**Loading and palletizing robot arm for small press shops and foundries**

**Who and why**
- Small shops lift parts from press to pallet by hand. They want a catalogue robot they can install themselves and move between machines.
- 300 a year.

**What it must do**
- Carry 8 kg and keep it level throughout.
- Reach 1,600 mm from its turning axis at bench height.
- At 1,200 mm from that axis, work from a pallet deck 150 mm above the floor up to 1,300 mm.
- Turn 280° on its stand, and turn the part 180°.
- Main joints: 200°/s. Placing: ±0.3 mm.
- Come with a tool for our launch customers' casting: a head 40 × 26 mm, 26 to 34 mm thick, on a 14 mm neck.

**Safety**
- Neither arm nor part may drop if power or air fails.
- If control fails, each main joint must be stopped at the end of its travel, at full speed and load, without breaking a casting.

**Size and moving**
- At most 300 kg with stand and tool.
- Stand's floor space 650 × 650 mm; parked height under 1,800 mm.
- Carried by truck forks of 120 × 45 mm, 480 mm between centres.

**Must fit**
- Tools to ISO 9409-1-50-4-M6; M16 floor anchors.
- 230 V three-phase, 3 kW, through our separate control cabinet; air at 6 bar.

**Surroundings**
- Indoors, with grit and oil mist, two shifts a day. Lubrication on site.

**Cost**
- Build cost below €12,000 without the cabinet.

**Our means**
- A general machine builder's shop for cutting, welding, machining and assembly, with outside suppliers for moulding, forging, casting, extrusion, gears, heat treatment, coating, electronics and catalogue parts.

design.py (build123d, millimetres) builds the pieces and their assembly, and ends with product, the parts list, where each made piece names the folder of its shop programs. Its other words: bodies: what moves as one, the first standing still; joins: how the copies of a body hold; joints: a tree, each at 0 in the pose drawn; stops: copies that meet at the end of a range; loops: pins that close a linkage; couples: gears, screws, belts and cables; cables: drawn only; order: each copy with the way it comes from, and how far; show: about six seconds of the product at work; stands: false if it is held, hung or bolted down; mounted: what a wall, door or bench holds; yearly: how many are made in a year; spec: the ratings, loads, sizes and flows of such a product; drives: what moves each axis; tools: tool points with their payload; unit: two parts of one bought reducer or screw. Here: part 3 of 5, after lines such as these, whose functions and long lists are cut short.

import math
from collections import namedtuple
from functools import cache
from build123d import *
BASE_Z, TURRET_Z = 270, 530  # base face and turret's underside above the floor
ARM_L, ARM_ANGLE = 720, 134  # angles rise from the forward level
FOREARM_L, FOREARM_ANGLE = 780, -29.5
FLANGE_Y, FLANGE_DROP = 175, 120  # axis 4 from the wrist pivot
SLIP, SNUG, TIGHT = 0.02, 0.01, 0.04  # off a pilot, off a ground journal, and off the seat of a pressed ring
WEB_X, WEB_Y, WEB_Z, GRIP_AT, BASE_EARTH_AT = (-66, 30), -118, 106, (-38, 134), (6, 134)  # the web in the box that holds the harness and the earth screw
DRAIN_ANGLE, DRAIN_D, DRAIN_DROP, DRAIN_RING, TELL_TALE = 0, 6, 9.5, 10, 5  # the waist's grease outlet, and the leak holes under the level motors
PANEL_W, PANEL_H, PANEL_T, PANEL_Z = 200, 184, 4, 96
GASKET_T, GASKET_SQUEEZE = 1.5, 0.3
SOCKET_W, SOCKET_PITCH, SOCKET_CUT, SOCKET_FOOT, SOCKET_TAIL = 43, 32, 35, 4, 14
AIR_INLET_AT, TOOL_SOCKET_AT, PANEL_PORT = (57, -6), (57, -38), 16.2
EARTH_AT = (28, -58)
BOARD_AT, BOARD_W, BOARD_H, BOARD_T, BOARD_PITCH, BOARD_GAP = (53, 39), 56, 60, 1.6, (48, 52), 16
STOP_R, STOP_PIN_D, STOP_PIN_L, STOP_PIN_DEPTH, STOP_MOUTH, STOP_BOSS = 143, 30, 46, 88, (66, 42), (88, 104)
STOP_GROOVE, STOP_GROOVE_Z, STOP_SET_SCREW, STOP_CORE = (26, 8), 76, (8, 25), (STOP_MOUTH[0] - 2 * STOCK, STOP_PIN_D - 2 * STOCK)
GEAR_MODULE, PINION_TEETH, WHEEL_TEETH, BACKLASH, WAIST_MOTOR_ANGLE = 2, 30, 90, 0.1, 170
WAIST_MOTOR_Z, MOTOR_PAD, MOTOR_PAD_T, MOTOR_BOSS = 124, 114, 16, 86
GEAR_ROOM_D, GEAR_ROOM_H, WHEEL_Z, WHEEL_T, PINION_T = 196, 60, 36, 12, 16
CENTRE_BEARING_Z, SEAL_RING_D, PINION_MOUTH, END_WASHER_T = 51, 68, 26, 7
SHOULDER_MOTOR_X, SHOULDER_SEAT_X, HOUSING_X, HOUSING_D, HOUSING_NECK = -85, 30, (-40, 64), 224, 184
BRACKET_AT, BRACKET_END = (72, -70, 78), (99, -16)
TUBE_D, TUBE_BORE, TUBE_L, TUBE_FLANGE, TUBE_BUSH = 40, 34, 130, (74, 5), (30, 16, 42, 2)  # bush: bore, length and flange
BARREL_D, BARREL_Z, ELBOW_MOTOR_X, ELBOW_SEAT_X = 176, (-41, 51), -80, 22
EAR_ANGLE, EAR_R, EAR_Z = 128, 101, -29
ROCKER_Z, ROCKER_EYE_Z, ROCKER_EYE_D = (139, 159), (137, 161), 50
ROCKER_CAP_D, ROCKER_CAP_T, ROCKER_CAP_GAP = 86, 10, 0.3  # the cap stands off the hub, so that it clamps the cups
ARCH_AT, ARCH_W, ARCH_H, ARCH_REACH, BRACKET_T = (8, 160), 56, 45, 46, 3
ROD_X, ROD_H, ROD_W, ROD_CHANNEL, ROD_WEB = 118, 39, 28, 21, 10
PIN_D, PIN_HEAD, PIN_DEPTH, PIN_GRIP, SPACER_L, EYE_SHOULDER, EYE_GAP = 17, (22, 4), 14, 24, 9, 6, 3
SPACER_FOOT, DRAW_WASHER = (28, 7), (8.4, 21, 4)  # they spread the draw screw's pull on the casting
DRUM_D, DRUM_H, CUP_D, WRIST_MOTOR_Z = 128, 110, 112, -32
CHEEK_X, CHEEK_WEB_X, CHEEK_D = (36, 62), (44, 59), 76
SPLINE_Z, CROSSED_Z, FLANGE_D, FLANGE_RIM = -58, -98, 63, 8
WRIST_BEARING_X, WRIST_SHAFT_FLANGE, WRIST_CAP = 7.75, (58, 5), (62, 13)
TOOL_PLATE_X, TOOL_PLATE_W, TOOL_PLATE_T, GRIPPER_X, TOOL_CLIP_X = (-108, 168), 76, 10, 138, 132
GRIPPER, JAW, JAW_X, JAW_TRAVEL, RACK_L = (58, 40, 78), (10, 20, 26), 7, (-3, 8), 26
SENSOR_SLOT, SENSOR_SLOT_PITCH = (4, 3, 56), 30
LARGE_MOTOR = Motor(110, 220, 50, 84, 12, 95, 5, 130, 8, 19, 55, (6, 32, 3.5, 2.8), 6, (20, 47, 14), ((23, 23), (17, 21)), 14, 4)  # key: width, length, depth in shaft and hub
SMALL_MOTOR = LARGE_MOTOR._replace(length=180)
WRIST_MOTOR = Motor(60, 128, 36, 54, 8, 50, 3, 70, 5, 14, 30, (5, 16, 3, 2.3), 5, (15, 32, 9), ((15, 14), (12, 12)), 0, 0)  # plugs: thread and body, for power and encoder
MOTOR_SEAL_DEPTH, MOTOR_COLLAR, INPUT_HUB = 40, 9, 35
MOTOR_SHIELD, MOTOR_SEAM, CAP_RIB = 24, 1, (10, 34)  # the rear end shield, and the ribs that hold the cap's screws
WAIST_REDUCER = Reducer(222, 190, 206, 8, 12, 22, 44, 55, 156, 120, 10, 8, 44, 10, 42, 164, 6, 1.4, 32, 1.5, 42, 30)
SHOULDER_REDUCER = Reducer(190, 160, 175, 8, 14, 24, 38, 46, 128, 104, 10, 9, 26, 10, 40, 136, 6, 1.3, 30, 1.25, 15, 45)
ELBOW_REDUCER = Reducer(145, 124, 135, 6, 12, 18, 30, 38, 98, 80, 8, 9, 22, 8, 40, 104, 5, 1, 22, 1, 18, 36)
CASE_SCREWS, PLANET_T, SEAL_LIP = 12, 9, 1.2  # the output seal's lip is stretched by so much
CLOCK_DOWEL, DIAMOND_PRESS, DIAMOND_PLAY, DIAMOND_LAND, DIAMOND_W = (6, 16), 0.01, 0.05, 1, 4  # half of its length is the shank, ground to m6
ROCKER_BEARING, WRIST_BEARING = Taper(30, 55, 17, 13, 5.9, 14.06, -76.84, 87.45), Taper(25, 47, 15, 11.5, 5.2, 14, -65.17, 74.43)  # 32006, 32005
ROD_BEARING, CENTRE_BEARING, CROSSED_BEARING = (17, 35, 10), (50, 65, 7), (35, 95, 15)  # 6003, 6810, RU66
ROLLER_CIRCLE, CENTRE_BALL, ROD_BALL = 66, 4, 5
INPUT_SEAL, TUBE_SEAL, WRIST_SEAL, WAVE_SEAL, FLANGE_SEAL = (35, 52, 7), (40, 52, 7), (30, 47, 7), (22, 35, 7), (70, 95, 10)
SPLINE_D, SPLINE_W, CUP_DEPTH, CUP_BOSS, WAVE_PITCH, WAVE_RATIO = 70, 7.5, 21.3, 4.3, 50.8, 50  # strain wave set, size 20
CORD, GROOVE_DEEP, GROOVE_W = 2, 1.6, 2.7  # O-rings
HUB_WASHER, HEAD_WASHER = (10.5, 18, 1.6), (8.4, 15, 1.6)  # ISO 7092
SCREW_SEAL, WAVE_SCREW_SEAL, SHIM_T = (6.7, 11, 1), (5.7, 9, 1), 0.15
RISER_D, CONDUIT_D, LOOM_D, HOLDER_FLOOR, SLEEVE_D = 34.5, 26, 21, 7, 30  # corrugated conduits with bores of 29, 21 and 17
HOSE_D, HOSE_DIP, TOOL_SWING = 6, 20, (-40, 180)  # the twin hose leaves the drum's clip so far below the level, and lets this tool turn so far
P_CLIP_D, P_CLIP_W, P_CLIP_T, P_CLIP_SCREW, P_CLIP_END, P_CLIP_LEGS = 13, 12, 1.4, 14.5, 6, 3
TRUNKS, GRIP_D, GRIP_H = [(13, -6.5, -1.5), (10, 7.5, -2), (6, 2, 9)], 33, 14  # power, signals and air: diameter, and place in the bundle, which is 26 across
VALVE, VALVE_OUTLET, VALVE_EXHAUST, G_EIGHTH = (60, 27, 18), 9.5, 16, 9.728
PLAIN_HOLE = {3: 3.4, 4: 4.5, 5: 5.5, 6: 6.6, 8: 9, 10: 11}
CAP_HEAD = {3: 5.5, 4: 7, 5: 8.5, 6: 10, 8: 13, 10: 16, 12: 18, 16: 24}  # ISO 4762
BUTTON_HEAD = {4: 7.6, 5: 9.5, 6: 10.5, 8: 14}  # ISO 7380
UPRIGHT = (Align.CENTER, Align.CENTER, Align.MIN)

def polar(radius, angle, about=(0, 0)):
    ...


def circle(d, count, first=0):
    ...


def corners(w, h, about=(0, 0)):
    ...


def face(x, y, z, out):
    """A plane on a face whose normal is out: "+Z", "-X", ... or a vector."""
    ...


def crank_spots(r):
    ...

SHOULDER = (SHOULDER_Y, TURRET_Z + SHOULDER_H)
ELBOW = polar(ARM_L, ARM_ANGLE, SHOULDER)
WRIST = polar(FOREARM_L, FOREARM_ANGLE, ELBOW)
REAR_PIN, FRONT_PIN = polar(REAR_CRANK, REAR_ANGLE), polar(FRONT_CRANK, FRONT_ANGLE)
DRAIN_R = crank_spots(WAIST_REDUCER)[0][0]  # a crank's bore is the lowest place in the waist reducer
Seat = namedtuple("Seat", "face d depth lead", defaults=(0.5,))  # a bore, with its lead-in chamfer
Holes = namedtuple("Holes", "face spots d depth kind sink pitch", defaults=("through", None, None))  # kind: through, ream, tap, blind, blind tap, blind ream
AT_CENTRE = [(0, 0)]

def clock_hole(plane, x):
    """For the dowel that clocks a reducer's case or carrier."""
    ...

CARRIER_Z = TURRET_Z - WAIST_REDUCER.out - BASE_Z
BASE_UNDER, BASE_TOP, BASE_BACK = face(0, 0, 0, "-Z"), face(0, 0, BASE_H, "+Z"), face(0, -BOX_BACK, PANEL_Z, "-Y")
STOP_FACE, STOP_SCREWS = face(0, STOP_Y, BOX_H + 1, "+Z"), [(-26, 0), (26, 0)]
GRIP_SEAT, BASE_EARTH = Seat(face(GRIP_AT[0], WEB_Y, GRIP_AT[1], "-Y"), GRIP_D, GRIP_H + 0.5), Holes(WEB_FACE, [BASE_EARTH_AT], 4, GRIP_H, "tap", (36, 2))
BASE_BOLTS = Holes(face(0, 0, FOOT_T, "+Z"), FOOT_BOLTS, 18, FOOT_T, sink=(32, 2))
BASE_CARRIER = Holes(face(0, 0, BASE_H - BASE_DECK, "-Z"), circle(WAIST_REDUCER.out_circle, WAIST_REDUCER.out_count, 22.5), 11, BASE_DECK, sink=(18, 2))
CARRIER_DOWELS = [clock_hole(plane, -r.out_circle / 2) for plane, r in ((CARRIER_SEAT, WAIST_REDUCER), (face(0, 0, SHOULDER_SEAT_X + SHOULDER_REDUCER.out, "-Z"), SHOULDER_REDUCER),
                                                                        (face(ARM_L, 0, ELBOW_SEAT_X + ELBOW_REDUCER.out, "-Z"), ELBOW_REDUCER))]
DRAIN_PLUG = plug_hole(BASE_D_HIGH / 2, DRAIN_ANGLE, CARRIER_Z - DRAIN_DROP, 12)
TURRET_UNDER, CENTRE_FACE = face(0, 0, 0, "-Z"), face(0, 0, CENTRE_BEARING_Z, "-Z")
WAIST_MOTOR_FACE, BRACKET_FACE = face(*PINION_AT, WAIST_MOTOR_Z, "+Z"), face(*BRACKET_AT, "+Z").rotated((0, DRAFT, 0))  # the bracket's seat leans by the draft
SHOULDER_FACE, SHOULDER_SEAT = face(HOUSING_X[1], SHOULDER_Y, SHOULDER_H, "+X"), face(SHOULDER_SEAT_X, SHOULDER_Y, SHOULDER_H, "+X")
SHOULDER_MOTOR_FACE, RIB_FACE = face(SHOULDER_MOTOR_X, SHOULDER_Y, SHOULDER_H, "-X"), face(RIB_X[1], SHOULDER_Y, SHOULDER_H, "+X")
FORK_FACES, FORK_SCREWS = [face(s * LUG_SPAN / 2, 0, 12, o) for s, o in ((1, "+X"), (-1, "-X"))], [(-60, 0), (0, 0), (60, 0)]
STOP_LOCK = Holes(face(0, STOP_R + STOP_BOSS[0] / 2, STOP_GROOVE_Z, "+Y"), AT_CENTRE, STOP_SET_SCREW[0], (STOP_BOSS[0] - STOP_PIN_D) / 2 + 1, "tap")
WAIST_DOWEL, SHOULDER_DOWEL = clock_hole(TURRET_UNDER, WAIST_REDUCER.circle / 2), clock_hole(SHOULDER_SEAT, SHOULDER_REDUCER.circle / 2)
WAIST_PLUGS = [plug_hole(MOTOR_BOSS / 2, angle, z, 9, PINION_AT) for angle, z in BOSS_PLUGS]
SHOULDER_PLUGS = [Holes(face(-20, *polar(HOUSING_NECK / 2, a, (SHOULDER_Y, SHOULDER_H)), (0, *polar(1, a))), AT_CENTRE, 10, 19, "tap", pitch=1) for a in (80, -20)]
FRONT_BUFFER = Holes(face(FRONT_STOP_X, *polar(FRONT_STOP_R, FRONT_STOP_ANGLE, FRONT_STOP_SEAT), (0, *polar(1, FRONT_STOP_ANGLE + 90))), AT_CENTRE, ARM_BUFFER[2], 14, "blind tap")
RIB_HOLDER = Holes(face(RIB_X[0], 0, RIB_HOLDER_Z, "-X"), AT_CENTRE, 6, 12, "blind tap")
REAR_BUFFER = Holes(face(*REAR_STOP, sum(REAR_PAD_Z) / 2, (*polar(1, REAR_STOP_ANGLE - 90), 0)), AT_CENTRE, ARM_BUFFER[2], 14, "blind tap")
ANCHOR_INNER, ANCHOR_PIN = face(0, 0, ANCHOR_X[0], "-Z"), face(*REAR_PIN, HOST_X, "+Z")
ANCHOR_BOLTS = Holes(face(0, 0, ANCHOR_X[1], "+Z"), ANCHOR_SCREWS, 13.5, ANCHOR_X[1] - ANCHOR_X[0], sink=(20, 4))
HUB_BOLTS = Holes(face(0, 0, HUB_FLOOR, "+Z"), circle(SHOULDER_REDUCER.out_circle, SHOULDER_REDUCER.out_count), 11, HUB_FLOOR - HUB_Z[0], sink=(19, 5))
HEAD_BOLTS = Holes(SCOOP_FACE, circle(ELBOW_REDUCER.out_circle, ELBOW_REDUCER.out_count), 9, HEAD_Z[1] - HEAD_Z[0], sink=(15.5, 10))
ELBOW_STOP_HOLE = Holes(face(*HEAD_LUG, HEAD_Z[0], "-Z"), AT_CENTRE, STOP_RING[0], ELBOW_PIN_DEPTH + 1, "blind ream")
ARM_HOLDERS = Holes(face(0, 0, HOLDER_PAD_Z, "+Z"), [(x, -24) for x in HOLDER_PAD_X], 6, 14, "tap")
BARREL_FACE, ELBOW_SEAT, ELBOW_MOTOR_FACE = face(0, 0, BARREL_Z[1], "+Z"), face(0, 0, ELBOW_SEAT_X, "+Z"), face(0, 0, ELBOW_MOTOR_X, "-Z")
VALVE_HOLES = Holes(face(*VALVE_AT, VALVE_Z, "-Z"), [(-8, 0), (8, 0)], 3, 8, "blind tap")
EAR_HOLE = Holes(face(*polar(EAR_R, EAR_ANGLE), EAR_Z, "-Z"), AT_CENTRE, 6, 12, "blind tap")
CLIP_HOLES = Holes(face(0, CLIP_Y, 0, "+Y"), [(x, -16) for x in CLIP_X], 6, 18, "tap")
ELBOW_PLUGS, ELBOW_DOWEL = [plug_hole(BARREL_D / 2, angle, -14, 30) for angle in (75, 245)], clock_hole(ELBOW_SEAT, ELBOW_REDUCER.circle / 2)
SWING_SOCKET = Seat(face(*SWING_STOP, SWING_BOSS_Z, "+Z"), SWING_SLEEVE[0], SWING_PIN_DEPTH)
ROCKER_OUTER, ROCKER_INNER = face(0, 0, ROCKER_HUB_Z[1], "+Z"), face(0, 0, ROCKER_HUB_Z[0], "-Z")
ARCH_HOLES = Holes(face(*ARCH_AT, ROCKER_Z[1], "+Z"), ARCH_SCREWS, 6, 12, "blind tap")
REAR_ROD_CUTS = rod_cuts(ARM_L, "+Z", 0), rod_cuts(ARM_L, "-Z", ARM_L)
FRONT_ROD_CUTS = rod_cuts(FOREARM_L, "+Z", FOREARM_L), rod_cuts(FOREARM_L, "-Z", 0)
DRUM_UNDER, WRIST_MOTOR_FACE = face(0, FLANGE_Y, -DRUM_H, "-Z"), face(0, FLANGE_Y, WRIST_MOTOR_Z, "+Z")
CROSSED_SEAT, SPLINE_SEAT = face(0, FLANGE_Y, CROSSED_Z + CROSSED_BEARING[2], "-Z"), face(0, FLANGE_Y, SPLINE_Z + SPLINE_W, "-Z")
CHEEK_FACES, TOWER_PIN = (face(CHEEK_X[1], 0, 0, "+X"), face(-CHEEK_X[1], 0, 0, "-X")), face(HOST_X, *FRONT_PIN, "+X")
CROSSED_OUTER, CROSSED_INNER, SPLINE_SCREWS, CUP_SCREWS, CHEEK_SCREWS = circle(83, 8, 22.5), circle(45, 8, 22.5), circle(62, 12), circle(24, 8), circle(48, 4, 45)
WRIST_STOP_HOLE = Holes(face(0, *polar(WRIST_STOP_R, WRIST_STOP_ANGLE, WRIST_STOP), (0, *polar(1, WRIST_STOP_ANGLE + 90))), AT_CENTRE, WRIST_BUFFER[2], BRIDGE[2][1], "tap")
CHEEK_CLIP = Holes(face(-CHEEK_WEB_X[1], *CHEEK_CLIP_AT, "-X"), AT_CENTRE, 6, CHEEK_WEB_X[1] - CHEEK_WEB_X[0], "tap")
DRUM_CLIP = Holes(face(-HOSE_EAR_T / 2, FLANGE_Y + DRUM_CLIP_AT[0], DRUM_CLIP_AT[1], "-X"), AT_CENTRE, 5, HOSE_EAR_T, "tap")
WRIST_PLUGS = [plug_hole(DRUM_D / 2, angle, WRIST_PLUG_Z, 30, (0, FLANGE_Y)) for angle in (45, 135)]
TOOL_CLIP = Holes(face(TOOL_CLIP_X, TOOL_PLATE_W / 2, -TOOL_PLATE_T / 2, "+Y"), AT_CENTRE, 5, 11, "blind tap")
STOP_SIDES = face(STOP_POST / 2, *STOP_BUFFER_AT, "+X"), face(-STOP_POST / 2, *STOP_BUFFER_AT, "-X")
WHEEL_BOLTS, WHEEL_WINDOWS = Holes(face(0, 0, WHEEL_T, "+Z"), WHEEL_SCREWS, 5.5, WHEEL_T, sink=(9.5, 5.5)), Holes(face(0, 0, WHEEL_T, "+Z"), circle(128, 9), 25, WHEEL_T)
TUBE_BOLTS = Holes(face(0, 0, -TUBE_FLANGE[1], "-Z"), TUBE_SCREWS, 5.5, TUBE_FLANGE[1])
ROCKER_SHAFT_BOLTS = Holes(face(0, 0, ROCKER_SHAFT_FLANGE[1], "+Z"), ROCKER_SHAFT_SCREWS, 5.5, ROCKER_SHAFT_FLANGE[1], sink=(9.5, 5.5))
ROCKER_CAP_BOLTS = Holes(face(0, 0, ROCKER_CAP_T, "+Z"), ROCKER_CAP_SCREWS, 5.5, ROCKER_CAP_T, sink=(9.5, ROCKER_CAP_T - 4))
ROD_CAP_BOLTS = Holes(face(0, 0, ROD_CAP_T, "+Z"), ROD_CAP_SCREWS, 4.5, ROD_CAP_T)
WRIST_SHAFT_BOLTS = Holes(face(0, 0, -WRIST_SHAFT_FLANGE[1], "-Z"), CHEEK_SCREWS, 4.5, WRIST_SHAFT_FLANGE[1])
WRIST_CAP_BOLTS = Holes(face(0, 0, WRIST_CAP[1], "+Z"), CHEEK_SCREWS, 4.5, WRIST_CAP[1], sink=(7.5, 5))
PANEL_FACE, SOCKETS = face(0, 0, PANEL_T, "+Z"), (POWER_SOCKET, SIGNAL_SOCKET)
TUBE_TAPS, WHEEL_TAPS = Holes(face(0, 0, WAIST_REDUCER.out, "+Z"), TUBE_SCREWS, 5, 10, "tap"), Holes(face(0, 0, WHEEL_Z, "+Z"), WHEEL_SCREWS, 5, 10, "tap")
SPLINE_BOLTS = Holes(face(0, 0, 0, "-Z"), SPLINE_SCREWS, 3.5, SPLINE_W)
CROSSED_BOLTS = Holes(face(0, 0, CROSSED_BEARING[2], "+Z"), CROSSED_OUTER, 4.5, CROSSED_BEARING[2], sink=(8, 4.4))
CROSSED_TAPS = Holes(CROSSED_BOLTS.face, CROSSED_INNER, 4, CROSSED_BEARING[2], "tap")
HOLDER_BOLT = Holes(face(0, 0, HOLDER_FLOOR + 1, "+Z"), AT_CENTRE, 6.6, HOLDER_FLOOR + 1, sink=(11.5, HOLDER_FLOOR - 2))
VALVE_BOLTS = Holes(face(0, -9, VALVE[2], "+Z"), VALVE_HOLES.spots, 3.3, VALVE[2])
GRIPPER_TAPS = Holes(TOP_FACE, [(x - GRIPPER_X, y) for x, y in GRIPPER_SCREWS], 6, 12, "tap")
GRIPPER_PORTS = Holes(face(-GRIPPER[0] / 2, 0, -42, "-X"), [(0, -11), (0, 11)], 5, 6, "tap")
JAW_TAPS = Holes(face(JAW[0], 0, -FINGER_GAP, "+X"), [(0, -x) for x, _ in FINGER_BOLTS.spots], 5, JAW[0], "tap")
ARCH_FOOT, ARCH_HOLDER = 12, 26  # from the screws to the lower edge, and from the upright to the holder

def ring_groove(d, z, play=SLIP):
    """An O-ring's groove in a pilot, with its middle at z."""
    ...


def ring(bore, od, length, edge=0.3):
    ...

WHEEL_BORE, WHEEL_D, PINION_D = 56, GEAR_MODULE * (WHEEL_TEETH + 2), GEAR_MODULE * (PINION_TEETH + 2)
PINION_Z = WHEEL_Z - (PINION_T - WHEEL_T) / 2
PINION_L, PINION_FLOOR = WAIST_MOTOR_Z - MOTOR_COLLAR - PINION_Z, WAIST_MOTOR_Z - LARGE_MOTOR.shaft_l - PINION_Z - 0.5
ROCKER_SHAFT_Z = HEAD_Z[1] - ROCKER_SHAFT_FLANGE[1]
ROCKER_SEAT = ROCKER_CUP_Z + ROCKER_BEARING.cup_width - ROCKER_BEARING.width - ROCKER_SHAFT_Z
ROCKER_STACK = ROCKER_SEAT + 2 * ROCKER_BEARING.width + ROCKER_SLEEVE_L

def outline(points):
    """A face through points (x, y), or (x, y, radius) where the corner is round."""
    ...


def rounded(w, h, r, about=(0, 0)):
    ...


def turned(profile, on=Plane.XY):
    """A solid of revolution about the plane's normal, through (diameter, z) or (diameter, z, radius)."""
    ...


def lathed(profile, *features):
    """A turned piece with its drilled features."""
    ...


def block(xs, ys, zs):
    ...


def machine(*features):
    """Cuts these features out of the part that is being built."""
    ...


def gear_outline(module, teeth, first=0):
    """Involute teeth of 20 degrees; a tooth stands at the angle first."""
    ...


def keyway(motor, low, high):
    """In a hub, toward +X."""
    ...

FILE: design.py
# Servo motors: the flange's face is z = 0, the shaft points to -Z, and the sockets to +Y
def motor_sockets(m):
    """Where the power and the encoder plug sit."""
    return [face(0, m.frame / 2 + 4 + m.foot, m.length - m.cap - m.plugs[0][0] + 4, "+Y"), face(0, m.cap_d / 2 + 6 + m.foot, m.length - m.cap / 2 + 2, "+Y")]


def socket_stub(m, k):
    d = m.plugs[k][0]
    with BuildPart() as stub:
        add(turned([(0, -9 - m.foot), (d + 4, -9 - m.foot), (d + 4, 0), (d, 0), (d, 8), (0, 8)]))
        if m.foot:
            extrude(Pos(0, 0, -9 - m.foot) * rounded(d + 8, d + 8, 3), 11)
    return stub.part.moved(motor_sockets(m)[k].location)


@cache
def make_motor_housing(m):
    body, (journal, od, width), flute = m.length - m.cap, m.bearing, CAP_HEAD[m.screw] / 2 + 1.5
    with BuildPart() as housing:
        with BuildSketch():
            RectangleRounded(m.frame, m.frame, m.screw)
            with PolarLocations(m.circle / 2, 4, 45):
                Circle(PLAIN_HOLE[m.screw] / 2, mode=Mode.SUBTRACT)
        extrude(amount=m.flange)
        with BuildSketch(Plane.XY.offset(m.flange)):
            Rectangle(m.frame, m.frame)
            with PolarLocations(m.circle / 2 + flute, 4, 45):
                SlotOverall(4 * flute, 2 * flute, mode=Mode.SUBTRACT)
            Rectangle(m.circle, m.circle, 45, mode=Mode.INTERSECT)
        extrude(amount=body - m.flange)
        with BuildSketch(Plane.XY.offset(m.flange + MOTOR_SEAM), Plane.XY.offset(body - MOTOR_SHIELD)):
            Rectangle(m.frame, m.frame)
            Rectangle(m.frame - 2 * MOTOR_SEAM, m.frame - 2 * MOTOR_SEAM, mode=Mode.SUBTRACT)
        extrude(amount=MOTOR_SEAM, mode=Mode.SUBTRACT)
        add([lathed([(0, -m.spigot_h), (m.spigot - SLIP, -m.spigot_h, 0.5), (m.spigot - SLIP, 0), (0, 0)]), socket_stub(m, 0)])
        room, low, high = m.frame - 14, width + 2, body - width
        add(turned([(0, -9), (journal + 6, -9), (journal + 6, 2), (od, 2), (od, low), (room, low), (room, high), (od, high), (od, body), (0, body)]), mode=Mode.SUBTRACT)
    return housing.part


@cache
def make_motor_stator(m):
    od, head = m.frame - 14, m.frame / 11
    low, high = m.bearing[2] + 4, m.length - m.cap - m.bearing[2] - 2
    with BuildPart() as stator:
        with BuildSketch(Plane.XY.offset(low + head)):
            Circle(od / 2)
            Circle(0.3 * od, mode=Mode.SUBTRACT)
        extrude(amount=high - low - 2 * head)
        with BuildSketch(Plane.XY.offset(low)):
            with PolarLocations(0.385 * od, 12):
                RectangleRounded(0.13 * od, 0.15 * od, 0.04 * od)  # the coils
        extrude(amount=high - low)
    return stator.part


@cache
def make_motor_rotor(m):
    body, (journal, _, width), (key_w, key_l, key_depth, _) = m.length - m.cap, m.bearing, m.key
    shaft, journal, magnets, collar = m.shaft - SNUG, journal - 0.04, 0.6 * (m.frame - 14) - 1.2, MOTOR_COLLAR if m.frame > 100 else m.spigot_h
    low, high = width + 2, body - width
    with BuildPart() as rotor:
        add(lathed([(0, -m.shaft_l), (shaft, -m.shaft_l, 0.5), (shaft, -collar), (journal + 5, -collar), (journal + 5, 1.9), (journal, 1.9), (journal, low + 0.1), (journal + 5, low + 0.1),
                    (journal + 5, low + 12), (magnets, low + 12), (magnets, high - 12), (journal + 5, high - 12), (journal + 5, high - 0.1), (journal, high - 0.1), (journal, body + 4),
                    (m.cap_d - 20, body + 4), (m.cap_d - 20, body + 7), (9, body + 7), (9, m.length - 10), (0, m.length - 10)]))
        with BuildSketch(key_plane(m)):
            SlotOverall(key_l, key_w)
        extrude(amount=key_w, mode=Mode.SUBTRACT)
        machine(shaft_thread(m))
    return rotor.part


def key_plane(m):
    return Plane((m.shaft / 2 - m.key[2], 0, 3 + m.key[1] / 2 - m.shaft_l), (0, 0, 1), (1, 0, 0))


def shaft_thread(m):
    return Holes(face(0, 0, -m.shaft_l, "-Z"), AT_CENTRE, m.end_screw, 3 * m.end_screw, "blind tap")


@cache
def make_motor_bearing(m):
    return lathed(ring(*m.bearing))


@cache
def make_motor_brake(m):
    """Spring-applied; the rotor's disc runs in its gap."""
    return lathed([(m.bearing[0] + 2, 0), (m.cap_d - 10, 0), (m.cap_d - 10, m.cap / 2, 1), (12, m.cap / 2), (12, 7.2), (m.cap_d - 18, 7.2), (m.cap_d - 18, 3.8), (m.bearing[0] + 2, 3.8)])


@cache
def make_motor_encoder(m):
    return lathed([(10, 0), (m.cap_d - 20, 0), (m.cap_d - 20, 2), (35, 2), (35, m.cap / 2 - 5, 1), (0, m.cap / 2 - 5), (0, m.cap / 2 - 9), (10, m.cap / 2 - 9)])


@cache
def make_motor_cap(m):
    body = m.length - m.cap
    with BuildPart() as cap:
        add([turned([(0, body), (m.cap_d, body), (m.cap_d, m.length, 5), (0, m.length)]), socket_stub(m, 1)])
        for spot in circle(m.cap_d + CAP_RIB[0] / 2, m.cap_screws, 45):
            add([Pos(*spot, body) * lathed([(0, 0), (CAP_RIB[0], 0), (*CAP_RIB, 0.5), (0, CAP_RIB[1])]), Pos(*spot, body + CAP_RIB[1]) * make_screw("ISO4762", 4, 10)])
        add(turned([(0, body), (m.cap_d - 6, body), (m.cap_d - 6, m.length - 3, 2), (0, m.length - 3)]), mode=Mode.SUBTRACT)
    return cap.part


def plug_tail(d):
    return face(1.4 * d, 0, 1.7 * d, "+X")


@cache
def make_motor_plug(nut, d):
    """A right-angle plug whose lead leaves along +X."""
    with BuildPart() as plug:
        add(lathed([(nut, 0), (d + 5, 0, 0.5), (d + 5, 14, 0.5), (d - 2, 14), (d - 2, 2.3 * d, 3), (0, 2.3 * d), (0, 8), (nut, 8)]))
        add(turned([(0, -1.4 * d), (d - 4, -1.4 * d), (d - 4, -0.4 * d), (d, -0.4 * d), (d, 0), (0, 0)], plug_tail(d)))
    return plug.part


# Cycloidal reducers. All cranks throw the first disc toward +X. Their needle rollers are left out
def disc_room(r):
    return r.bearing - r.pilot_h, r.collar - 8 - r.bearing


def output_holes(r):
    return Holes(face(0, 0, r.out, "+Z"), circle(r.out_circle, r.out_count, 180 / r.out_count * (r is WAIST_REDUCER)), r.out_screw, 1.6 * r.out_screw, "tap")


def make_reducer_case(r, first_pin):
    (rear, front), seat = disc_room(r), r.pilot - 12
    with BuildPart() as case:
        add(lathed([(seat, -r.pilot_h), (r.pilot - SLIP, -r.pilot_h, 0.5), *ring_groove(r.pilot, -r.pilot_h / 2), (r.pilot - SLIP, 0), (r.od, 0, 0.5), (r.od, r.flange, 0.5), (r.pilot, r.flange),
                    (r.pilot, r.collar, 0.5), (seat, r.collar), (seat, front), (r.pin_circle, front), (r.pin_circle, rear), (seat, rear)]))
        with BuildSketch(Plane.XY.offset(rear + 0.2)):
            with PolarLocations(r.pin_circle / 2, r.pins, first_pin):
                Circle(r.pin_d / 2)
        extrude(amount=front - rear - 0.4)
        with PolarLocations(r.circle / 2, CASE_SCREWS, 15):
            Hole(PLAIN_HOLE[r.screw] / 2)
        machine(clock_hole(face(0, 0, 0, "-Z"), r.circle / 2))
    return case.part


def ball_row(d, z, high):
    """A row of balls, drawn as one ridge."""
    return [(d, z + high), (d - high, z + high / 2), (d - high, z - high / 2), (d, z - high)]


@cache
def make_reducer_bearing(r):
    bore = r.carrier + 0.06
    return lathed([(bore, 0), (r.pilot - 12, 0), (r.pilot - 12, r.bearing), (bore, r.bearing), *ball_row(bore, r.bearing / 2, 3)])


def make_reducer_seal(r):
    return make_shaft_seal(r.carrier - 2 * SEAL_LIP, r.pilot - 12, 7)


def face_groove(bore, plane):
    """An O-ring's groove in a face."""
    return turned([(bore - 0.4, -GROOVE_DEEP), (bore + 5, -GROOVE_DEEP), (bore + 5, 0), (bore - 0.4, 0)], plane)


def drain_port():
    return face(*polar(DRAIN_R, -DRAIN_ANGLE), WAIST_REDUCER.out, "+Z")


def make_reducer_carrier(r):
    (rear, front), d = disc_room(r), r.carrier - SLIP
    with BuildPart() as carrier:
        add(lathed([(r.bore, -r.pilot_h), (d, -r.pilot_h), *ball_row(d, rear - r.bearing / 2, 3.05)[::-1], (d, rear), (r.bore, rear)]))
        add(lathed([(r.bore, front), (d, front), *ball_row(d, front + r.bearing / 2, 3.05)[::-1], (d, r.out, 0.5), (r.bore, r.out, 0.5)]))
        with BuildSketch(Plane.XY.offset(rear)):
            with Locations([(-x, -y) for x, y in crank_spots(r)]):
                Circle(r.crank_d / 2 - r.throw - 0.5)
        extrude(amount=front - rear)
        machine(Holes(face(0, 0, -r.pilot_h, "-Z"), crank_spots(r), r.crank_d - 10, front + r.pilot_h + 6.5), output_holes(r), clock_hole(output_holes(r).face, -r.out_circle / 2))
        if r is WAIST_REDUCER:
            machine(Seat(face(0, 0, -r.pilot_h, "-Z"), *CENTRE_BEARING[1:]), Seat(face(0, 0, -r.pilot_h, "-Z"), 58, 8, 0), TUBE_TAPS, Holes(drain_port(), AT_CENTRE, DRAIN_D, r.out - front))
            add(face_groove(DRAIN_RING, drain_port()), mode=Mode.SUBTRACT)
        else:
            add(face_groove(r.bore + 8, output_holes(r).face), mode=Mode.SUBTRACT)
    return carrier.part


@cache
def make_reducer_crank(r):
    rear, front = disc_room(r)
    with BuildPart() as crank:
        extrude(Pos(0, 0, -r.pilot_h - 1) * gear_outline(r.module, r.planet, first=180), -PLANET_T)
        with Locations((0, 0, -r.pilot_h - 1)):
            Cylinder(r.crank_d / 2 - 5.03, front + r.pilot_h + 7.5, align=UPRIGHT)
        with Locations((r.throw, 0, rear + 0.05), (-r.throw, 0, (rear + front) / 2)):
            Cylinder(r.crank_d / 2 - 0.03, (front - rear) / 2 - 0.05, align=UPRIGHT)
    return crank.part


@cache
def make_reducer_disc(r):
    (rear, front), lobes = disc_room(r), r.pins - 1

    def flank(t):
        path = Vector(*polar(r.pin_circle / 2, t)) - Vector(*polar(r.throw, r.pins * t))
        normal = Vector(*polar(r.pin_circle / 2, t)) - Vector(*polar(r.throw * r.pins, r.pins * t))
        return path - normal.normalized() * (r.pin_d / 2 + 0.06)

    steps = (0, 0.02, 0.05, 0.1, 0.18, 0.33, 0.5, 0.67, 0.82, 0.9, 0.95, 0.98, 1)
    with BuildPart() as disc:
        with BuildSketch():
            with BuildLine():
                for k in range(lobes):
                    Spline([flank(360 * (k + s) / lobes) for s in steps])
            make_face()
            Circle(r.bore / 2 + r.throw, mode=Mode.SUBTRACT)
            with PolarLocations(crank_spots(r)[0][0], 6):
                Circle(r.crank_d / 2, mode=Mode.SUBTRACT)
        extrude(amount=(front - rear) / 2 - 0.5)
    return disc.part


def make_input_gear(r, reach):
    """It sits on the motor's shaft, in the motor's coordinates, and ends reach from the flange."""
    m, stem = LARGE_MOTOR, r.module * (r.sun - 3)
    with BuildPart() as gear:
        add(lathed([(PLAIN_HOLE[6], -reach), (stem, -reach), (stem, -m.shaft_l - 5), (INPUT_HUB, -m.shaft_l - 5, 1.5), (INPUT_HUB, -MOTOR_COLLAR - 1),
                    (m.shaft, -MOTOR_COLLAR - 1, 0.5), (m.shaft, -m.shaft_l), (PLAIN_HOLE[6], -m.shaft_l)]))
        with BuildSketch(Plane.XY.offset(-reach)):
            add(gear_outline(r.module, r.sun, first=180 / r.sun))
            Circle(PLAIN_HOLE[6] / 2, mode=Mode.SUBTRACT)
        extrude(amount=PLANET_T + 2)
        add(keyway(m, -m.shaft_l, 0), mode=Mode.SUBTRACT)
    return gear.part


def make_centre_gear():
    """In the turret's coordinates."""
    r, (journal, _, width) = WAIST_REDUCER, CENTRE_BEARING
    with BuildPart() as gear:
        add(lathed([(r.bore, r.pilot_h - width), (journal, r.pilot_h - width, 0.5), (journal, r.pilot_h), (54, r.pilot_h), (54, WHEEL_Z - 10), (80, WHEEL_Z - 10), (80, WHEEL_Z), (WHEEL_BORE - SLIP, WHEEL_Z),
                    (WHEEL_BORE - SLIP, WHEEL_Z + WHEEL_T, 0.5), (54, WHEEL_Z + WHEEL_T), (54, CENTRE_BEARING_Z), (journal + SNUG, CENTRE_BEARING_Z), (journal + SNUG, CENTRE_BEARING_Z + width, 0.5), (r.bore, CENTRE_BEARING_Z + width)]))
        with BuildSketch(Plane.XY.offset(r.pilot_h + 0.5)):
            add(gear_outline(r.module, r.sun, first=180 / r.sun))
            Circle(journal / 2, mode=Mode.SUBTRACT)
        extrude(amount=PLANET_T + 1)
        machine(WHEEL_TAPS)
    return gear.part


# Strain wave set; z = 0 is the circular spline's lower face. Its fine teeth are drawn as smooth faces
def make_circular_spline():
    return lathed([(WAVE_PITCH + 0.1, 0), (SPLINE_D - SLIP, 0, 0.7), (SPLINE_D - SLIP, SPLINE_W, 0.7), (WAVE_PITCH + 0.1, SPLINE_W)], SPLINE_BOLTS)


def make_flexspline():
    d, low = WAVE_PITCH - 0.1, -CUP_DEPTH
    return lathed([(16, low), (32, low), (32, low + 0.3), (d - 5, low + 0.3), (d - 0.8, low + 2.4), (d - 0.8, -0.6), (d, 0), (d, SPLINE_W - 0.2), (d - 2, SPLINE_W - 0.2), (d - 2, low + 2.7),
                   (d - 5.6, low + 0.9), (32, low + 0.9), (32, low + CUP_BOSS), (16, low + CUP_BOSS)], Holes(face(0, 0, low, "-Z"), CUP_SCREWS, 3.5, CUP_BOSS))


def make_friction_shim():
    return lathed([(16.2, 0), (32, 0), (32, SHIM_T), (16.2, SHIM_T)], Holes(face(0, 0, SHIM_T, "+Z"), CUP_SCREWS, 3.5, SHIM_T))


def make_wave_generator():
    """Its hub is made to order for the motor's shaft and the seal."""
    m, d, top = WRIST_MOTOR, WAVE_PITCH - 2.2, WRIST_MOTOR_Z - SPLINE_Z
    with BuildPart() as wave:
        add(lathed([(PLAIN_HOLE[5], top - m.shaft_l - 3), (WAVE_SEAL[0], top - m.shaft_l - 3, 0.5), (WAVE_SEAL[0], 0), (d, 0, 0.5), (d, SPLINE_W - 0.3), (d - 4, SPLINE_W - 0.3), (d - 4, 5), (d - 10, 5),
                    (d - 10, SPLINE_W - 0.3), (WAVE_SEAL[0], SPLINE_W - 0.3), (WAVE_SEAL[0], top - 4, 1), (m.shaft, top - 4, 0.5), (m.shaft, top - m.shaft_l), (PLAIN_HOLE[5], top - m.shaft_l)]))
        add(keyway(m, top - m.shaft_l, top), mode=Mode.SUBTRACT)
    return wave.part


# Bearings and seals. Balls, crossed rollers and cages are drawn as part of the rings
@cache
def make_inner_ring(bore, od, width, ball=0):
    land = round(bore + 0.32 * (od - bore), 1)
    return lathed([(bore, 0), (land, 0), *ball_row(land, width / 2, -ball / 2) * bool(ball), (land, width), (bore, width)])


@cache
def make_outer_ring(bore, od, width, ball=0):
    land = round(bore + 0.32 * (od - bore), 1) + 0.1
    return lathed([(land, 0), (od, 0, 0.3), (od, width, 0.3), (land, width), *ball_row(land, width / 2, -ball / 2 - 0.05)[::-1] * bool(ball)])


@cache
def make_taper_cup(b):
    track = lambda z: 2 * (z - b.apex) * math.tan(math.radians(16)) + 0.1
    return lathed([(track(0), 0), (b.od, 0, 0.8), (b.od, b.cup_width), (track(b.cup_width), b.cup_width)])


@cache
def make_taper_cone(b):
    half, long, low, high = math.radians(16 - b.lean), 0.68 * b.width, 0.13 * b.width, 0.81 * b.width
    track = lambda z: 2 * (z - b.apex) * math.tan(math.radians(b.lean) - half) + 0.3
    with BuildPart() as cone:
        add(lathed([(b.bore, 0), (track(low) + 1.4, 0), (track(low) + 1.4, low), (track(low), low), (track(high), high), (track(high) + 4, high), (track(high) + 4, b.width), (b.bore, b.width, 0.8)]))
        with Locations([Rot(0, 0, 20 * k) * Pos(0, 0, b.apex) * Rot(0, b.lean, 0) * Pos(0, 0, b.reach) for k in range(18)]):
            Cone((b.reach - long / 2) * math.tan(half), (b.reach + long / 2) * math.tan(half), long)
    return cone.part


def make_crossed_outer_ring():
    _, od, width = CROSSED_BEARING
    return lathed([(ROLLER_CIRCLE + 0.1, 0), (od, 0, 0.7), (od, width, 0.7), (ROLLER_CIRCLE + 0.1, width), (ROLLER_CIRCLE + 0.1, width / 2 + 4.3), (ROLLER_CIRCLE + 8.7, width / 2), (ROLLER_CIRCLE + 0.1, width / 2 - 4.3)], CROSSED_BOLTS)


def make_crossed_inner_ring():
    bore, _, width = CROSSED_BEARING
    return lathed([(bore, 0, 0.7), (ROLLER_CIRCLE, 0), (ROLLER_CIRCLE, width / 2 - 4.25), (ROLLER_CIRCLE + 8.5, width / 2), (ROLLER_CIRCLE, width / 2 + 4.25), (ROLLER_CIRCLE, width), (bore, width, 0.7)], CROSSED_TAPS)


@cache
def make_shaft_seal(d, od, w):
    """The air side is z = 0."""
    case = [(0.93, 0), (1, 0.1), (1, 0.9), (0.93, 1), (0.76, 1), (0.72, 0.95), (0.72, 0.28)]
    lip = [(0.3, 0.28), (0.25, 0.42), (0.3, 0.56), (0.41, 0.66), (0.3, 0.95), (0.23, 0.95), (0, 0.72), (0.205, 0.28), (0.22, 0)]
    return lathed([(d + a * (od - d), b * w) for a, b in case] + [(d + 2 * a * w, b * w) for a, b in lip])


def make_o_ring(bore):
    with BuildPart() as cord:
        Torus((bore + CORD) / 2, CORD / 2)
    return cord.part


# Fasteners and fittings
@cache
def make_screw(standard, d, length):
    head, high = {"ISO4762": (CAP_HEAD[d], d), "ISO7380": (BUTTON_HEAD.get(d), 0.55 * d), "ISO7045": (5.6, 2.4)}[standard]
    crown = [(head, high, 0.1 * d)] if standard == "ISO4762" else [(head, 0.15 * high), (0.9 * head, 0.42 * high), (0.68 * head, 0.78 * high), (0.42 * head, high)]
    with BuildPart() as screw:
        add(lathed([(0, -length), (d, -length, min(0.12 * d, 0.6)), (d, 0), (head, 0), *crown, (0, high)]))
        with BuildSketch(Plane.XY.offset(high)):
            RegularPolygon(d * (0.4 if standard == "ISO4762" else 0.3), 6, major_radius=False)
        extrude(amount=-0.55 * high, mode=Mode.SUBTRACT)
    return screw.part


def make_set_screw(d, length):
    with BuildPart() as screw:
        add(lathed([(0, -length), (d, -length, 0.6), (d, 0), (0, 0)]))
        with BuildSketch():
            RegularPolygon(d / 4, 6, major_radius=False)
        extrude(amount=-0.6 * d, mode=Mode.SUBTRACT)
    return screw.part


@cache
def make_nut(d, flats, high):
    with BuildPart() as nut:
        with BuildSketch():
            RegularPolygon(flats / 2, 6, major_radius=False)
        extrude(amount=high)
        add(lathed([(d, 0), (1.16 * flats, 0, 0.08 * flats), (1.16 * flats, high, 0.08 * flats), (d, high)]), mode=Mode.INTERSECT)
    return nut.part


@cache
def make_lock_nut():
    with BuildPart() as nut:
        add([make_nut(6, 10, 5.2), lathed([(6, 5.2), (9.4, 5.2), (9.4, 7, 0.7), (6, 7)])])
    return nut.part


@cache
def make_slotted_nut(d, od, high):
    with BuildPart() as nut:
        add(lathed([(d, 0), (od, 0, high / 4), (od, high, 0.3), (d, high)]))
        with PolarLocations(od / 2, 4):
            Box(od / 11, od / 9, 3 * high, mode=Mode.SUBTRACT)
    return nut.part


@cache
def make_washer(bore, od, thick):
    return lathed([(bore, 0), (od, 0), (od, thick), (bore, thick)])


@cache
def make_dowel(d, length):
    return lathed([(0, 0), (d, 0, d / 10), (d, length, d / 10), (0, length)])


@cache
def make_diamond_pin():
    """The round shank is pressed into the casting, and the head's lands face along Y."""
    d, length = CLOCK_DOWEL
    shank, head = d + DIAMOND_PRESS, d - DIAMOND_PLAY
    with BuildPart() as pin:
        add(lathed([(0, 0), (shank, 0, d / 10), (shank, length / 2), (head, length / 2), (head, length, d / 10), (0, length)]))
        with BuildSketch(Plane.XY.offset(length / 2)):
            Circle(d)
            add(outline([(s * x, s * y) for s in (1, -1) for x, y in ((DIAMOND_LAND / 2, -head / 2), (DIAMOND_W / 2, 0), (DIAMOND_LAND / 2, head / 2))]), mode=Mode.SUBTRACT)
        extrude(amount=length / 2, mode=Mode.SUBTRACT)
    return pin.part


def make_stud():
    return lathed([(0, 0), (4, 0), (4, 12, 0.45), (0, 12)])


@cache
def make_key(m):
    with BuildPart() as key:
        with BuildSketch():
            SlotOverall(m.key[1], m.key[0])
        extrude(amount=m.key[0])
        chamfer(key.edges().filter_by(Plane.XY), 0.3)
    return key.part


@cache
def make_grease_plug():
    with BuildPart() as plug:
        add(lathed([(0, -8), (10, -8, 0.6), (10, 0, 0.6), (0, 0)]))
        with BuildSketch():
            RegularPolygon(2.5, 6, major_radius=False)
        extrude(amount=-4, mode=Mode.SUBTRACT)
    return plug.part


@cache
def make_buffer(d, high, stud, stud_l):
    return turned([(0, -stud_l), (stud, -stud_l), (stud, 0), (d, 0), (d, high, d / 8), (0, high)])


def make_stop_ring(bore, od, length):
    return lathed(ring(bore, od, length, 1))


@cache
def make_tube_bush():
    bore, length, flange, thick = TUBE_BUSH
    return lathed([(bore, thick - length, 0.5), (TUBE_BORE + TIGHT, thick - length, 0.8), (TUBE_BORE + TIGHT, 0), (flange, 0), (flange, thick), (bore, thick, 1)])


@cache
def make_hose_clip():
    """A P-clip with its screw at the origin; the hoses run along Y."""
    loop, bend, upper = (P_CLIP_D + P_CLIP_T) / 2, 1 + P_CLIP_T / 2, P_CLIP_LEGS - P_CLIP_T / 2
    middle = (-P_CLIP_SCREW, loop + P_CLIP_T / 2)
    fall = math.degrees(math.asin((middle[1] - upper - bend) / (loop + bend)))
    knee = polar(loop + bend, -fall, middle)
    with BuildPart() as clip:
        with BuildLine(Plane.XZ) as path:
            Line((P_CLIP_END, P_CLIP_T / 2), (middle[0], P_CLIP_T / 2))
            CenterArc(middle, loop, -90, -270 - fall)
            CenterArc(knee, bend, 180 - fall, 90 + fall)
            Line((knee[0], upper), (P_CLIP_END, upper))
        with BuildSketch(face(P_CLIP_END, 0, P_CLIP_T / 2, "-X")):
            Rectangle(P_CLIP_W, P_CLIP_T)
        sweep(path=path.line)
        Hole(PLAIN_HOLE[5] / 2)
        fillet(clip.edges().filter_by(Axis.Z).group_by(Axis.X)[-1], 0.4 * P_CLIP_W)
    return clip.part

@cache
def make_holder(d):
    """A snap holder for a conduit that runs along X."""
    middle = HOLDER_FLOOR + d / 2
    with BuildPart() as holder:
        with BuildSketch(Plane.YZ):
            Rectangle(d - 2, middle, align=(Align.CENTER, Align.MIN))
            with Locations((0, middle)):
                Circle(d / 2 + 4)
                Circle(d / 2 + 0.2, mode=Mode.SUBTRACT)
                Rectangle(0.75 * d, d, align=(Align.CENTER, Align.MIN), mode=Mode.SUBTRACT)
        extrude(amount=10, both=True)
        machine(HOLDER_BOLT)
    return holder.part


def make_socket_housing(s):
    with BuildPart() as housing:
        with BuildSketch():
            RectangleRounded(SOCKET_W, s.length, 4)
            with Locations(corners(SOCKET_PITCH, s.pitch)):
                Circle(PLAIN_HOLE[4] / 2, mode=Mode.SUBTRACT)
        extrude(amount=SOCKET_FOOT)
        extrude(rounded(SOCKET_W, s.cut_out + 7, 5), 28)
        extrude(rounded(SOCKET_CUT - 1, s.cut_out - 1, 2), 28, mode=Mode.SUBTRACT)
    return housing.part


def make_socket_insert(s):
    with BuildPart() as insert:
        extrude(Pos(0, 0, -SOCKET_TAIL) * rounded(SOCKET_CUT - 1, s.cut_out - 1, 2), SOCKET_TAIL + 30)
        extrude(Pos(0, 0, 16) * rounded(SOCKET_CUT - 8, s.cut_out - 12, 2), 14, mode=Mode.SUBTRACT)
        with BuildSketch(Plane.XY.offset(16)):
            with GridLocations(24 / s.columns, 7, s.columns, s.rows):
                Circle(5 / s.columns)
        extrude(amount=11)
    return insert.part


@cache
def make_socket_lever():
    """It swings about X, and its bar lies toward +Y."""
    with BuildPart() as lever:
        with BuildSketch(Plane.YZ):
            add(outline([(-6, -6, 4), (22, -6, 4), (36, 4), (36, 16, 2), (26, 16, 4), (14, 7), (-6, 7, 4)]))
        extrude(amount=SOCKET_W / 2 + 1.5, both=True)
        add(block((-SOCKET_W / 2, SOCKET_W / 2), (-7, 32), (-7, 17)), mode=Mode.SUBTRACT)
    return lever.part


def make_bulkhead(bore, nose):
    """M16 x 1 through the panel: the air inlet, and the tool's socket."""
    return lathed([(bore, -12), (16, -12, 0.5), (16, 0), (21, 0), (21, 4, 0.5), (15, 4), (15, nose, 1), (bore, nose)])


def make_cable_grip():
    with BuildPart() as grip:
        add(lathed([(0, 0), (GRIP_D + 1, 0, 1), (GRIP_D + 1, GRIP_H, 1), (0, GRIP_H)]))
        for d, x, y in TRUNKS:
            with Locations((x, y)):
                Hole(d / 2)
    return grip.part


@cache
def make_ring_terminal():
    with BuildPart() as terminal:
        with BuildSketch():
            Circle(4)
            Rectangle(12, 4, align=(Align.MIN, Align.CENTER))
            Circle(2.15, mode=Mode.SUBTRACT)
        extrude(amount=0.8)
        add(turned([(0, 7), (4.6, 7), (4.6, 16), (0, 16)], face(0, 0, 2.4, "+X")))
    return terminal.part


def valve_ports():
    length, tall, thick = VALVE
    return [face(x, tall / 2, thick / 2, "+Y") for x in (-VALVE_OUTLET, VALVE_OUTLET)] + [face(x, -tall / 2, thick / 2, "-Y") for x in (0, -VALVE_EXHAUST, VALVE_EXHAUST)]


def make_valve_body():
    with BuildPart() as valve:
        Box(*VALVE, align=UPRIGHT)
        fillet(valve.edges().filter_by(Axis.X), 1)
        machine(VALVE_BOLTS, *[Holes(port, AT_CENTRE, G_EIGHTH, 7.5) for port in valve_ports()])
    return valve.part


def make_valve_coil():
    end, top, thick = VALVE[0] / 2, VALVE[1] / 2, VALVE[2]
    with BuildPart() as coil:
        add([block((end, end + 38), (-top, top - 1), (0.2, thick - 0.2)), block((end + 13, end + 38), (0, top + 25), (1, thick - 1))])
        chamfer(coil.edges().filter_by(Axis.Y), 0.8)
        add([turned([(0, 0), (13, 0), (13, high), (0, high)], face(end + 37, y, thick / 2, "+X")) for y, high in ((top + 14, 9), (0, 5))])
    return coil.part


@cache
def make_fitting(thread, high):
    """A push-in fitting for 6 mm hose."""
    with BuildPart() as fitting:
        add(lathed([(2.5, -4.5), (thread, -4.5, 0.4), (thread, 0), (11, 0), (11, high - 3), (8.5, high - 3), (8.5, high - 1.5), (11, high - 1.5), (11, high), (6, high), (6, 3), (2.5, 3)]))
        with BuildSketch():
            RegularPolygon(6, 6, major_radius=False)
            Circle(4, mode=Mode.SUBTRACT)
        extrude(amount=6)
    return fitting.part


@cache
def make_silencer():
    return lathed([(0, -4.5), (G_EIGHTH, -4.5, 0.4), (G_EIGHTH, 0), (12, 0), (12, 4), (10, 4), (8, 16), (0, 16)])


def make_gripper_body():
    length, width, high = GRIPPER
    with BuildPart() as gripper:
        with BuildSketch():
            RectangleRounded(length, width, 3)
        extrude(amount=-high)
        for s in (-1, 1):  # each jaw's slide, whose ends stop it
            travel = (s * (JAW_X + JAW_TRAVEL[0]), s * (JAW_X + JAW_TRAVEL[1] + JAW[0]))
            add([block(travel, (-JAW[1] / 2 - 0.05, JAW[1] / 2 + 0.05), (-high, 5 - high)), block(travel, (-JAW[1] / 2 - 4.05, JAW[1] / 2 + 4.05), (3.95 - high, 14.05 - high))], mode=Mode.SUBTRACT)
        add(block((-RACK_L, RACK_L), (-7.1, 7.1), (14 - high, 20.1 - high)), mode=Mode.SUBTRACT)
        with BuildSketch():
            with GridLocations(SENSOR_SLOT_PITCH, width - SENSOR_SLOT[1], 2, 2):
                Rectangle(*SENSOR_SLOT[:2])
        extrude(amount=-SENSOR_SLOT[2], mode=Mode.SUBTRACT)
        machine(GRIPPER_TAPS, GRIPPER_PORTS)
    return gripper.part


@cache
def make_gripper_jaw():
    """z = 0 is the body's underside, and x = 0 the jaw's inner face."""
    with BuildPart() as jaw:
        add([block((0, JAW[0]), (-JAW[1] / 2, JAW[1] / 2), (-JAW[2], 4)), block((0, JAW[0]), (-JAW[1] / 2 - 4, JAW[1] / 2 + 4), (4, 14))])
        add([block((1, JAW[0] - 1), (0.6, 7), (13, 15)), block((JAW[0] - 1 - RACK_L, JAW[0] - 1), (0.6, 7), (14.6, 20))])  # its rack
        machine(JAW_TAPS)
    return jaw.part


# Places
def link(at, angle=0):
    return Plane((0, *at), (0, *polar(1, angle)), (1, 0, 0)).location


def up(z, turn=0):
    return Location((0, 0, z), (0, 0, turn))


def down(z, turn=0):
    return Location((0, 0, z), (180, 0, turn))


def on(frame, plane):
    return frame * plane.location


def seats(frame, holes, lift=0):
    """Where the heads bear in these holes."""
    return [on(frame, holes.face) * Pos(*spot, lift - (holes.sink or (0, 0))[1]) for spot in holes.spots]


def spots(frame, points, z=0):
    return [frame * Pos(*point, z) for point in points]


def plus(a, b):
    return a[0] + b[0], a[1] + b[1]


def station(x, y, z, heading, climb):
    """A place in the base, whose Z is the way that the harness runs there."""
    return Pos(x, y, BASE_Z + z) * Rot(0, 0, heading) * Rot(0, 90 - climb, 0) * Rot(0, 0, -90)


BASE, TURRET, ON_WRIST = up(BASE_Z), up(TURRET_Z), Pos(0, *WRIST)
ANCHOR, ARM, FOREARM, ROCKER = link(SHOULDER), link(SHOULDER, ARM_ANGLE), link(ELBOW, FOREARM_ANGLE), link(ELBOW)
REAR_ROD, FRONT_ROD = link(plus(SHOULDER, REAR_PIN), ARM_ANGLE) * up(ROD_X), link(plus(ELBOW, FRONT_PIN), FOREARM_ANGLE) * up(ROD_X)
ARM_HEAD = ARM * Pos(ARM_L, 0, 0)
PANEL = on(BASE, BASE_BACK) * up(GASKET_T - GASKET_SQUEEZE)
SOCKET_PLACES = [PANEL * Pos(*s.at, PANEL_T) for s in SOCKETS]
BULKHEADS = spots(PANEL, (AIR_INLET_AT, TOOL_SOCKET_AT), PANEL_T)
BOARD, EARTH = PANEL * Pos(*BOARD_AT, 0) * down(-BOARD_GAP), PANEL * Pos(*EARTH_AT, 0) * down(0, 180)
EARTHS = EARTH, seats(BASE, BASE_EARTH)[0] * up(0, -90)
STOP, CABLE_GRIP = on(BASE, STOP_FACE), station(GRIP_AT[0], WEB_Y, GRIP_AT[1], 90, 0)
FORKS = [Rot(0, 0, turn) * on(TURRET, FORK_FACES[0]) for turn in (0, 180)]
BRACKET, ARCH = on(TURRET, BRACKET_FACE), on(ROCKER, ARCH_HOLES.face)

# Drives: each reducer's case and carrier, then each motor's housing and rotor
REDUCERS = WAIST_REDUCER, SHOULDER_REDUCER, ELBOW_REDUCER
CASES = on(TURRET, TURRET_UNDER), on(TURRET, SHOULDER_SEAT), on(FOREARM, ELBOW_SEAT)
CARRIERS = CASES[0], ARM * up(SHOULDER_SEAT_X), ARM_HEAD * up(ELBOW_SEAT_X)
CLOCK_DOWELS = [seats(frame, hole, -hole.depth)[0] for frame, hole in zip((BASE, ARM, ARM, TURRET, TURRET, FOREARM), (*CARRIER_DOWELS, WAIST_DOWEL, SHOULDER_DOWEL, ELBOW_DOWEL))]
CRANKS = [spots(carrier, crank_spots(r)) for r, carrier in zip(REDUCERS, CARRIERS)]
DISCS = [[carrier * Pos(r.throw, 0, disc_room(r)[0] + 0.1), carrier * up(sum(disc_room(r)) / 2 + 0.4, 180) * Pos(r.throw, 0, 0)] for r, carrier in zip(REDUCERS, CARRIERS)]
MAIN_BEARINGS = [[case * up(-r.pilot_h), case * up(disc_room(r)[1])] for r, case in zip(REDUCERS, CASES)]
MOTORS = LARGE_MOTOR, LARGE_MOTOR, SMALL_MOTOR, WRIST_MOTOR
HOUSINGS = on(TURRET, WAIST_MOTOR_FACE) * up(0, 90), on(TURRET, SHOULDER_MOTOR_FACE), on(FOREARM, ELBOW_MOTOR_FACE) * up(0, 180), on(ON_WRIST, WRIST_MOTOR_FACE) * up(0, 90)
ROTORS = on(TURRET, WAIST_MOTOR_FACE) * up(0, WAIST_MOTOR_ANGLE), ARM * down(SHOULDER_MOTOR_X), ARM_HEAD * down(ELBOW_MOTOR_X), on(ON_WRIST, WRIST_MOTOR_FACE)
MOTOR_BEARINGS = [[at * up(2), at * up(m.length - m.cap - m.bearing[2])] for m, at in zip(MOTORS, HOUSINGS)]
BRAKES = [at * up(m.length - m.cap) for m, at in zip(MOTORS, HOUSINGS)]
ENCODERS = [at * up(m.length - m.cap / 2) for m, at in zip(MOTORS, HOUSINGS)]
PLUGS = [[on(at, socket) * up(0, turn) for socket in motor_sockets(m)] for m, at, turn in zip(MOTORS, HOUSINGS, (0, 180, 180, 180))]
SHOULDER_REACH = SHOULDER_SEAT_X - SHOULDER_REDUCER.pilot_h - SHOULDER_MOTOR_X
ELBOW_REACH = ELBOW_SEAT_X - ELBOW_REDUCER.pilot_h - ELBOW_MOTOR_X
PINION, WHEEL = ROTORS[0] * up(PINION_Z - WAIST_MOTOR_Z), TURRET * up(WHEEL_Z)
SEAL_RING_PLACE, TUBE = HOUSINGS[0] * up(-LARGE_MOTOR.spigot_h), BASE * up(CARRIER_Z)
CENTRE_BEARINGS = TURRET * up(WAIST_REDUCER.pilot_h - CENTRE_BEARING[2]), TURRET * up(CENTRE_BEARING_Z)
SPLINE, CROSSED, FLANGE = ON_WRIST * Pos(0, FLANGE_Y, SPLINE_Z), on(ON_WRIST, CROSSED_SEAT), ON_WRIST * Pos(0, FLANGE_Y, -FLANGE_DROP)
CUP_FLOOR = SPLINE * up(CUP_BOSS - CUP_DEPTH)
END_WASHER_PLACE = PINION * up(PINION_FLOOR - END_WASHER_T)
SHAFT_ENDS = END_WASHER_PLACE * down(0), ROTORS[1] * down(-SHOULDER_REACH), ROTORS[2] * down(-ELBOW_REACH), ROTORS[3] * down(-WRIST_MOTOR.shaft_l - 3)  # bonded seals keep grease from the keyways

# Linkage
ROCKER_SHAFT_PLACE, ROCKER_LID = ARM_HEAD * up(ROCKER_SHAFT_Z), on(ROCKER, ROCKER_OUTER) * up(ROCKER_CAP_GAP)
ROCKER_BEARINGS = ROCKER_SHAFT_PLACE * down(ROCKER_SEAT + ROCKER_BEARING.width), ROCKER_SHAFT_PLACE * up(ROCKER_STACK - ROCKER_BEARING.width)
WRIST_SHAFT_PLACE, WRIST_LID, TIP = on(ON_WRIST, face(-CHEEK_X[1], 0, 0, "+X")), on(ON_WRIST, CHEEK_FACES[0]), FOREARM * Pos(FOREARM_L, 0, 0)
WRIST_BEARINGS = TIP * down(-WRIST_BEARING_X), TIP * up(WRIST_BEARING_X)
PINS = [on(ANCHOR, ANCHOR_PIN), *[on(ROCKER, face(*p, ROCKER_EYE_Z[0], "-Z")) for p in (REAR_PIN, FRONT_PIN)], on(ON_WRIST, TOWER_PIN)]
ROD_BEARINGS = [pin * up(SPACER_L + k * ROD_BEARING[2]) for pin in PINS for k in (0, 1)]
ROD_CAPS = [on(rod, cuts[-1].face) for rod, cuts in ((REAR_ROD, REAR_ROD_CUTS[0]), (REAR_ROD, REAR_ROD_CUTS[1]), (FRONT_ROD, FRONT_ROD_CUTS[1]), (FRONT_ROD, FRONT_ROD_CUTS[0]))]

# Fittings and tool
BUFFERS = [*[on(STOP, side) for side in STOP_SIDES], on(TURRET, FRONT_BUFFER.face), on(ANCHOR, REAR_BUFFER.face)]
STOP_LOCK_PLACE = on(TURRET, STOP_LOCK.face) * up(STOP_SET_SCREW[1] - (STOP_BOSS[0] - STOP_GROOVE[0]) / 2)
ELBOW_STOP, SWING_PLACE, WRIST_BUFFER_PLACE = on(ARM, ELBOW_STOP_HOLE.face), on(FOREARM, SWING_SOCKET.face), on(ON_WRIST, WRIST_STOP_HOLE.face)
GREASE_PLUGS = [on(frame, hole.face) for frame, holes in ((TURRET, WAIST_PLUGS + SHOULDER_PLUGS), (FOREARM, ELBOW_PLUGS), (ON_WRIST, WRIST_PLUGS), (BASE, [DRAIN_PLUG])) for hole in holes]
HOLDERS = [BRACKET * Pos(*BRACKET_END, BRACKET_T) * up(0, 55), *seats(ARM, ARM_HOLDERS), on(ARCH, face(0, ARCH_H + BRACKET_T, -ARCH_HOLDER, "+Y")) * up(0, 135),
           on(FOREARM, EAR_HOLE.face) * up(0, 90 - EAR_ANGLE)]
RISER_HOLDER = on(TURRET, RIB_HOLDER.face) * up(0, -90)
CLIPS, HOSE_CLIPS = seats(FOREARM, CLIP_HOLES) + seats(ON_WRIST, CHEEK_CLIP), (on(ON_WRIST, DRUM_CLIP.face) * up(0, 90 + HOSE_DIP), on(FLANGE, TOOL_CLIP.face))
ON_BRACKETS, ON_CASTINGS = HOLDERS[::4], [*HOLDERS[1:4], HOLDERS[5], *CLIPS, RISER_HOLDER]
VALVE_PLACE = on(FOREARM, VALVE_HOLES.face) * up(0, 180) * Pos(0, -VALVE_BOLTS.face.origin.Y, 0)
VALVE_PORTS = [on(VALVE_PLACE, port) for port in valve_ports()]
GRIPPER_PLACE = FLANGE * Pos(GRIPPER_X, 0, -TOOL_PLATE_T)
JAWS = [GRIPPER_PLACE * up(-GRIPPER[2], turn) * Pos(JAW_X, 0, 0) for turn in (0, 180)]
FINGERS = [on(jaw, JAW_TAPS.face) * up(0, -90) for jaw in JAWS]

# Cap screws are class 12.9, and all but the earth screw and those in lock nuts go in with thread locker, which also seals the flange bearing's tapped holes
SCREWS = {  # standard, thread, length, places
    "Foot screw": ("ISO4762", 16, 40, seats(BASE, BASE_BOLTS, 3)),
    "Waist carrier screw": ("ISO4762", 10, 30, seats(BASE, BASE_CARRIER)),
    "Waist case screw": ("ISO4762", 8, 35, spots(CASES[0], circle(WAIST_REDUCER.circle, CASE_SCREWS, 15), WAIST_REDUCER.flange)),
    "Wheel screw": ("ISO4762", 5, 16, seats(WHEEL, WHEEL_BOLTS)),
    "Tube screw": ("ISO4762", 5, 12, seats(TUBE, TUBE_BOLTS)),
    "Pinion screw": ("ISO4762", 6, 20, [SHAFT_ENDS[0] * up(SCREW_SEAL[2])]),
    "Motor screw": ("ISO4762", 8, 25, [place for at in HOUSINGS[:3] for place in spots(at, circle(LARGE_MOTOR.circle, 4, 45), LARGE_MOTOR.flange)]),
    "Shoulder gear screw": ("ISO4762", 6, 60, [SHAFT_ENDS[1] * up(SCREW_SEAL[2])]),
    "Shoulder case screw": ("ISO4762", 8, 35, spots(CASES[1], circle(SHOULDER_REDUCER.circle, CASE_SCREWS, 15), SHOULDER_REDUCER.flange)),
    "Hub screw": ("ISO4762", 10, 55, seats(ARM, HUB_BOLTS, HUB_WASHER[2])),
    "Anchor screw": ("ISO4762", 12, 30, seats(ANCHOR, ANCHOR_BOLTS)),
    "Elbow gear screw": ("ISO4762", 6, 50, [SHAFT_ENDS[2] * up(SCREW_SEAL[2])]),
    "Elbow case screw": ("ISO4762", 6, 30, spots(CASES[2], circle(ELBOW_REDUCER.circle, CASE_SCREWS, 15), ELBOW_REDUCER.flange)),
    "Head screw": ("ISO4762", 8, 40, seats(ARM, HEAD_BOLTS, HEAD_WASHER[2])),
    "Rocker shaft screw": ("ISO4762", 5, 16, seats(ROCKER_SHAFT_PLACE, ROCKER_SHAFT_BOLTS)),
    "Rocker cap screw": ("ISO4762", 5, 12, seats(ROCKER_LID, ROCKER_CAP_BOLTS)),
    "Draw screw": ("ISO4762", 8, 30, [pin * down(-PIN_GRIP - DRAW_WASHER[2]) for pin in PINS]),
    "Rod cap screw": ("ISO7380", 4, 10, [place for cap in ROD_CAPS for place in seats(cap, ROD_CAP_BOLTS)]),
    "Wrist shaft screw": ("ISO4762", 4, 12, seats(WRIST_SHAFT_PLACE, WRIST_SHAFT_BOLTS)),
    "Wrist cap screw": ("ISO4762", 4, 16, seats(WRIST_LID, WRIST_CAP_BOLTS)),
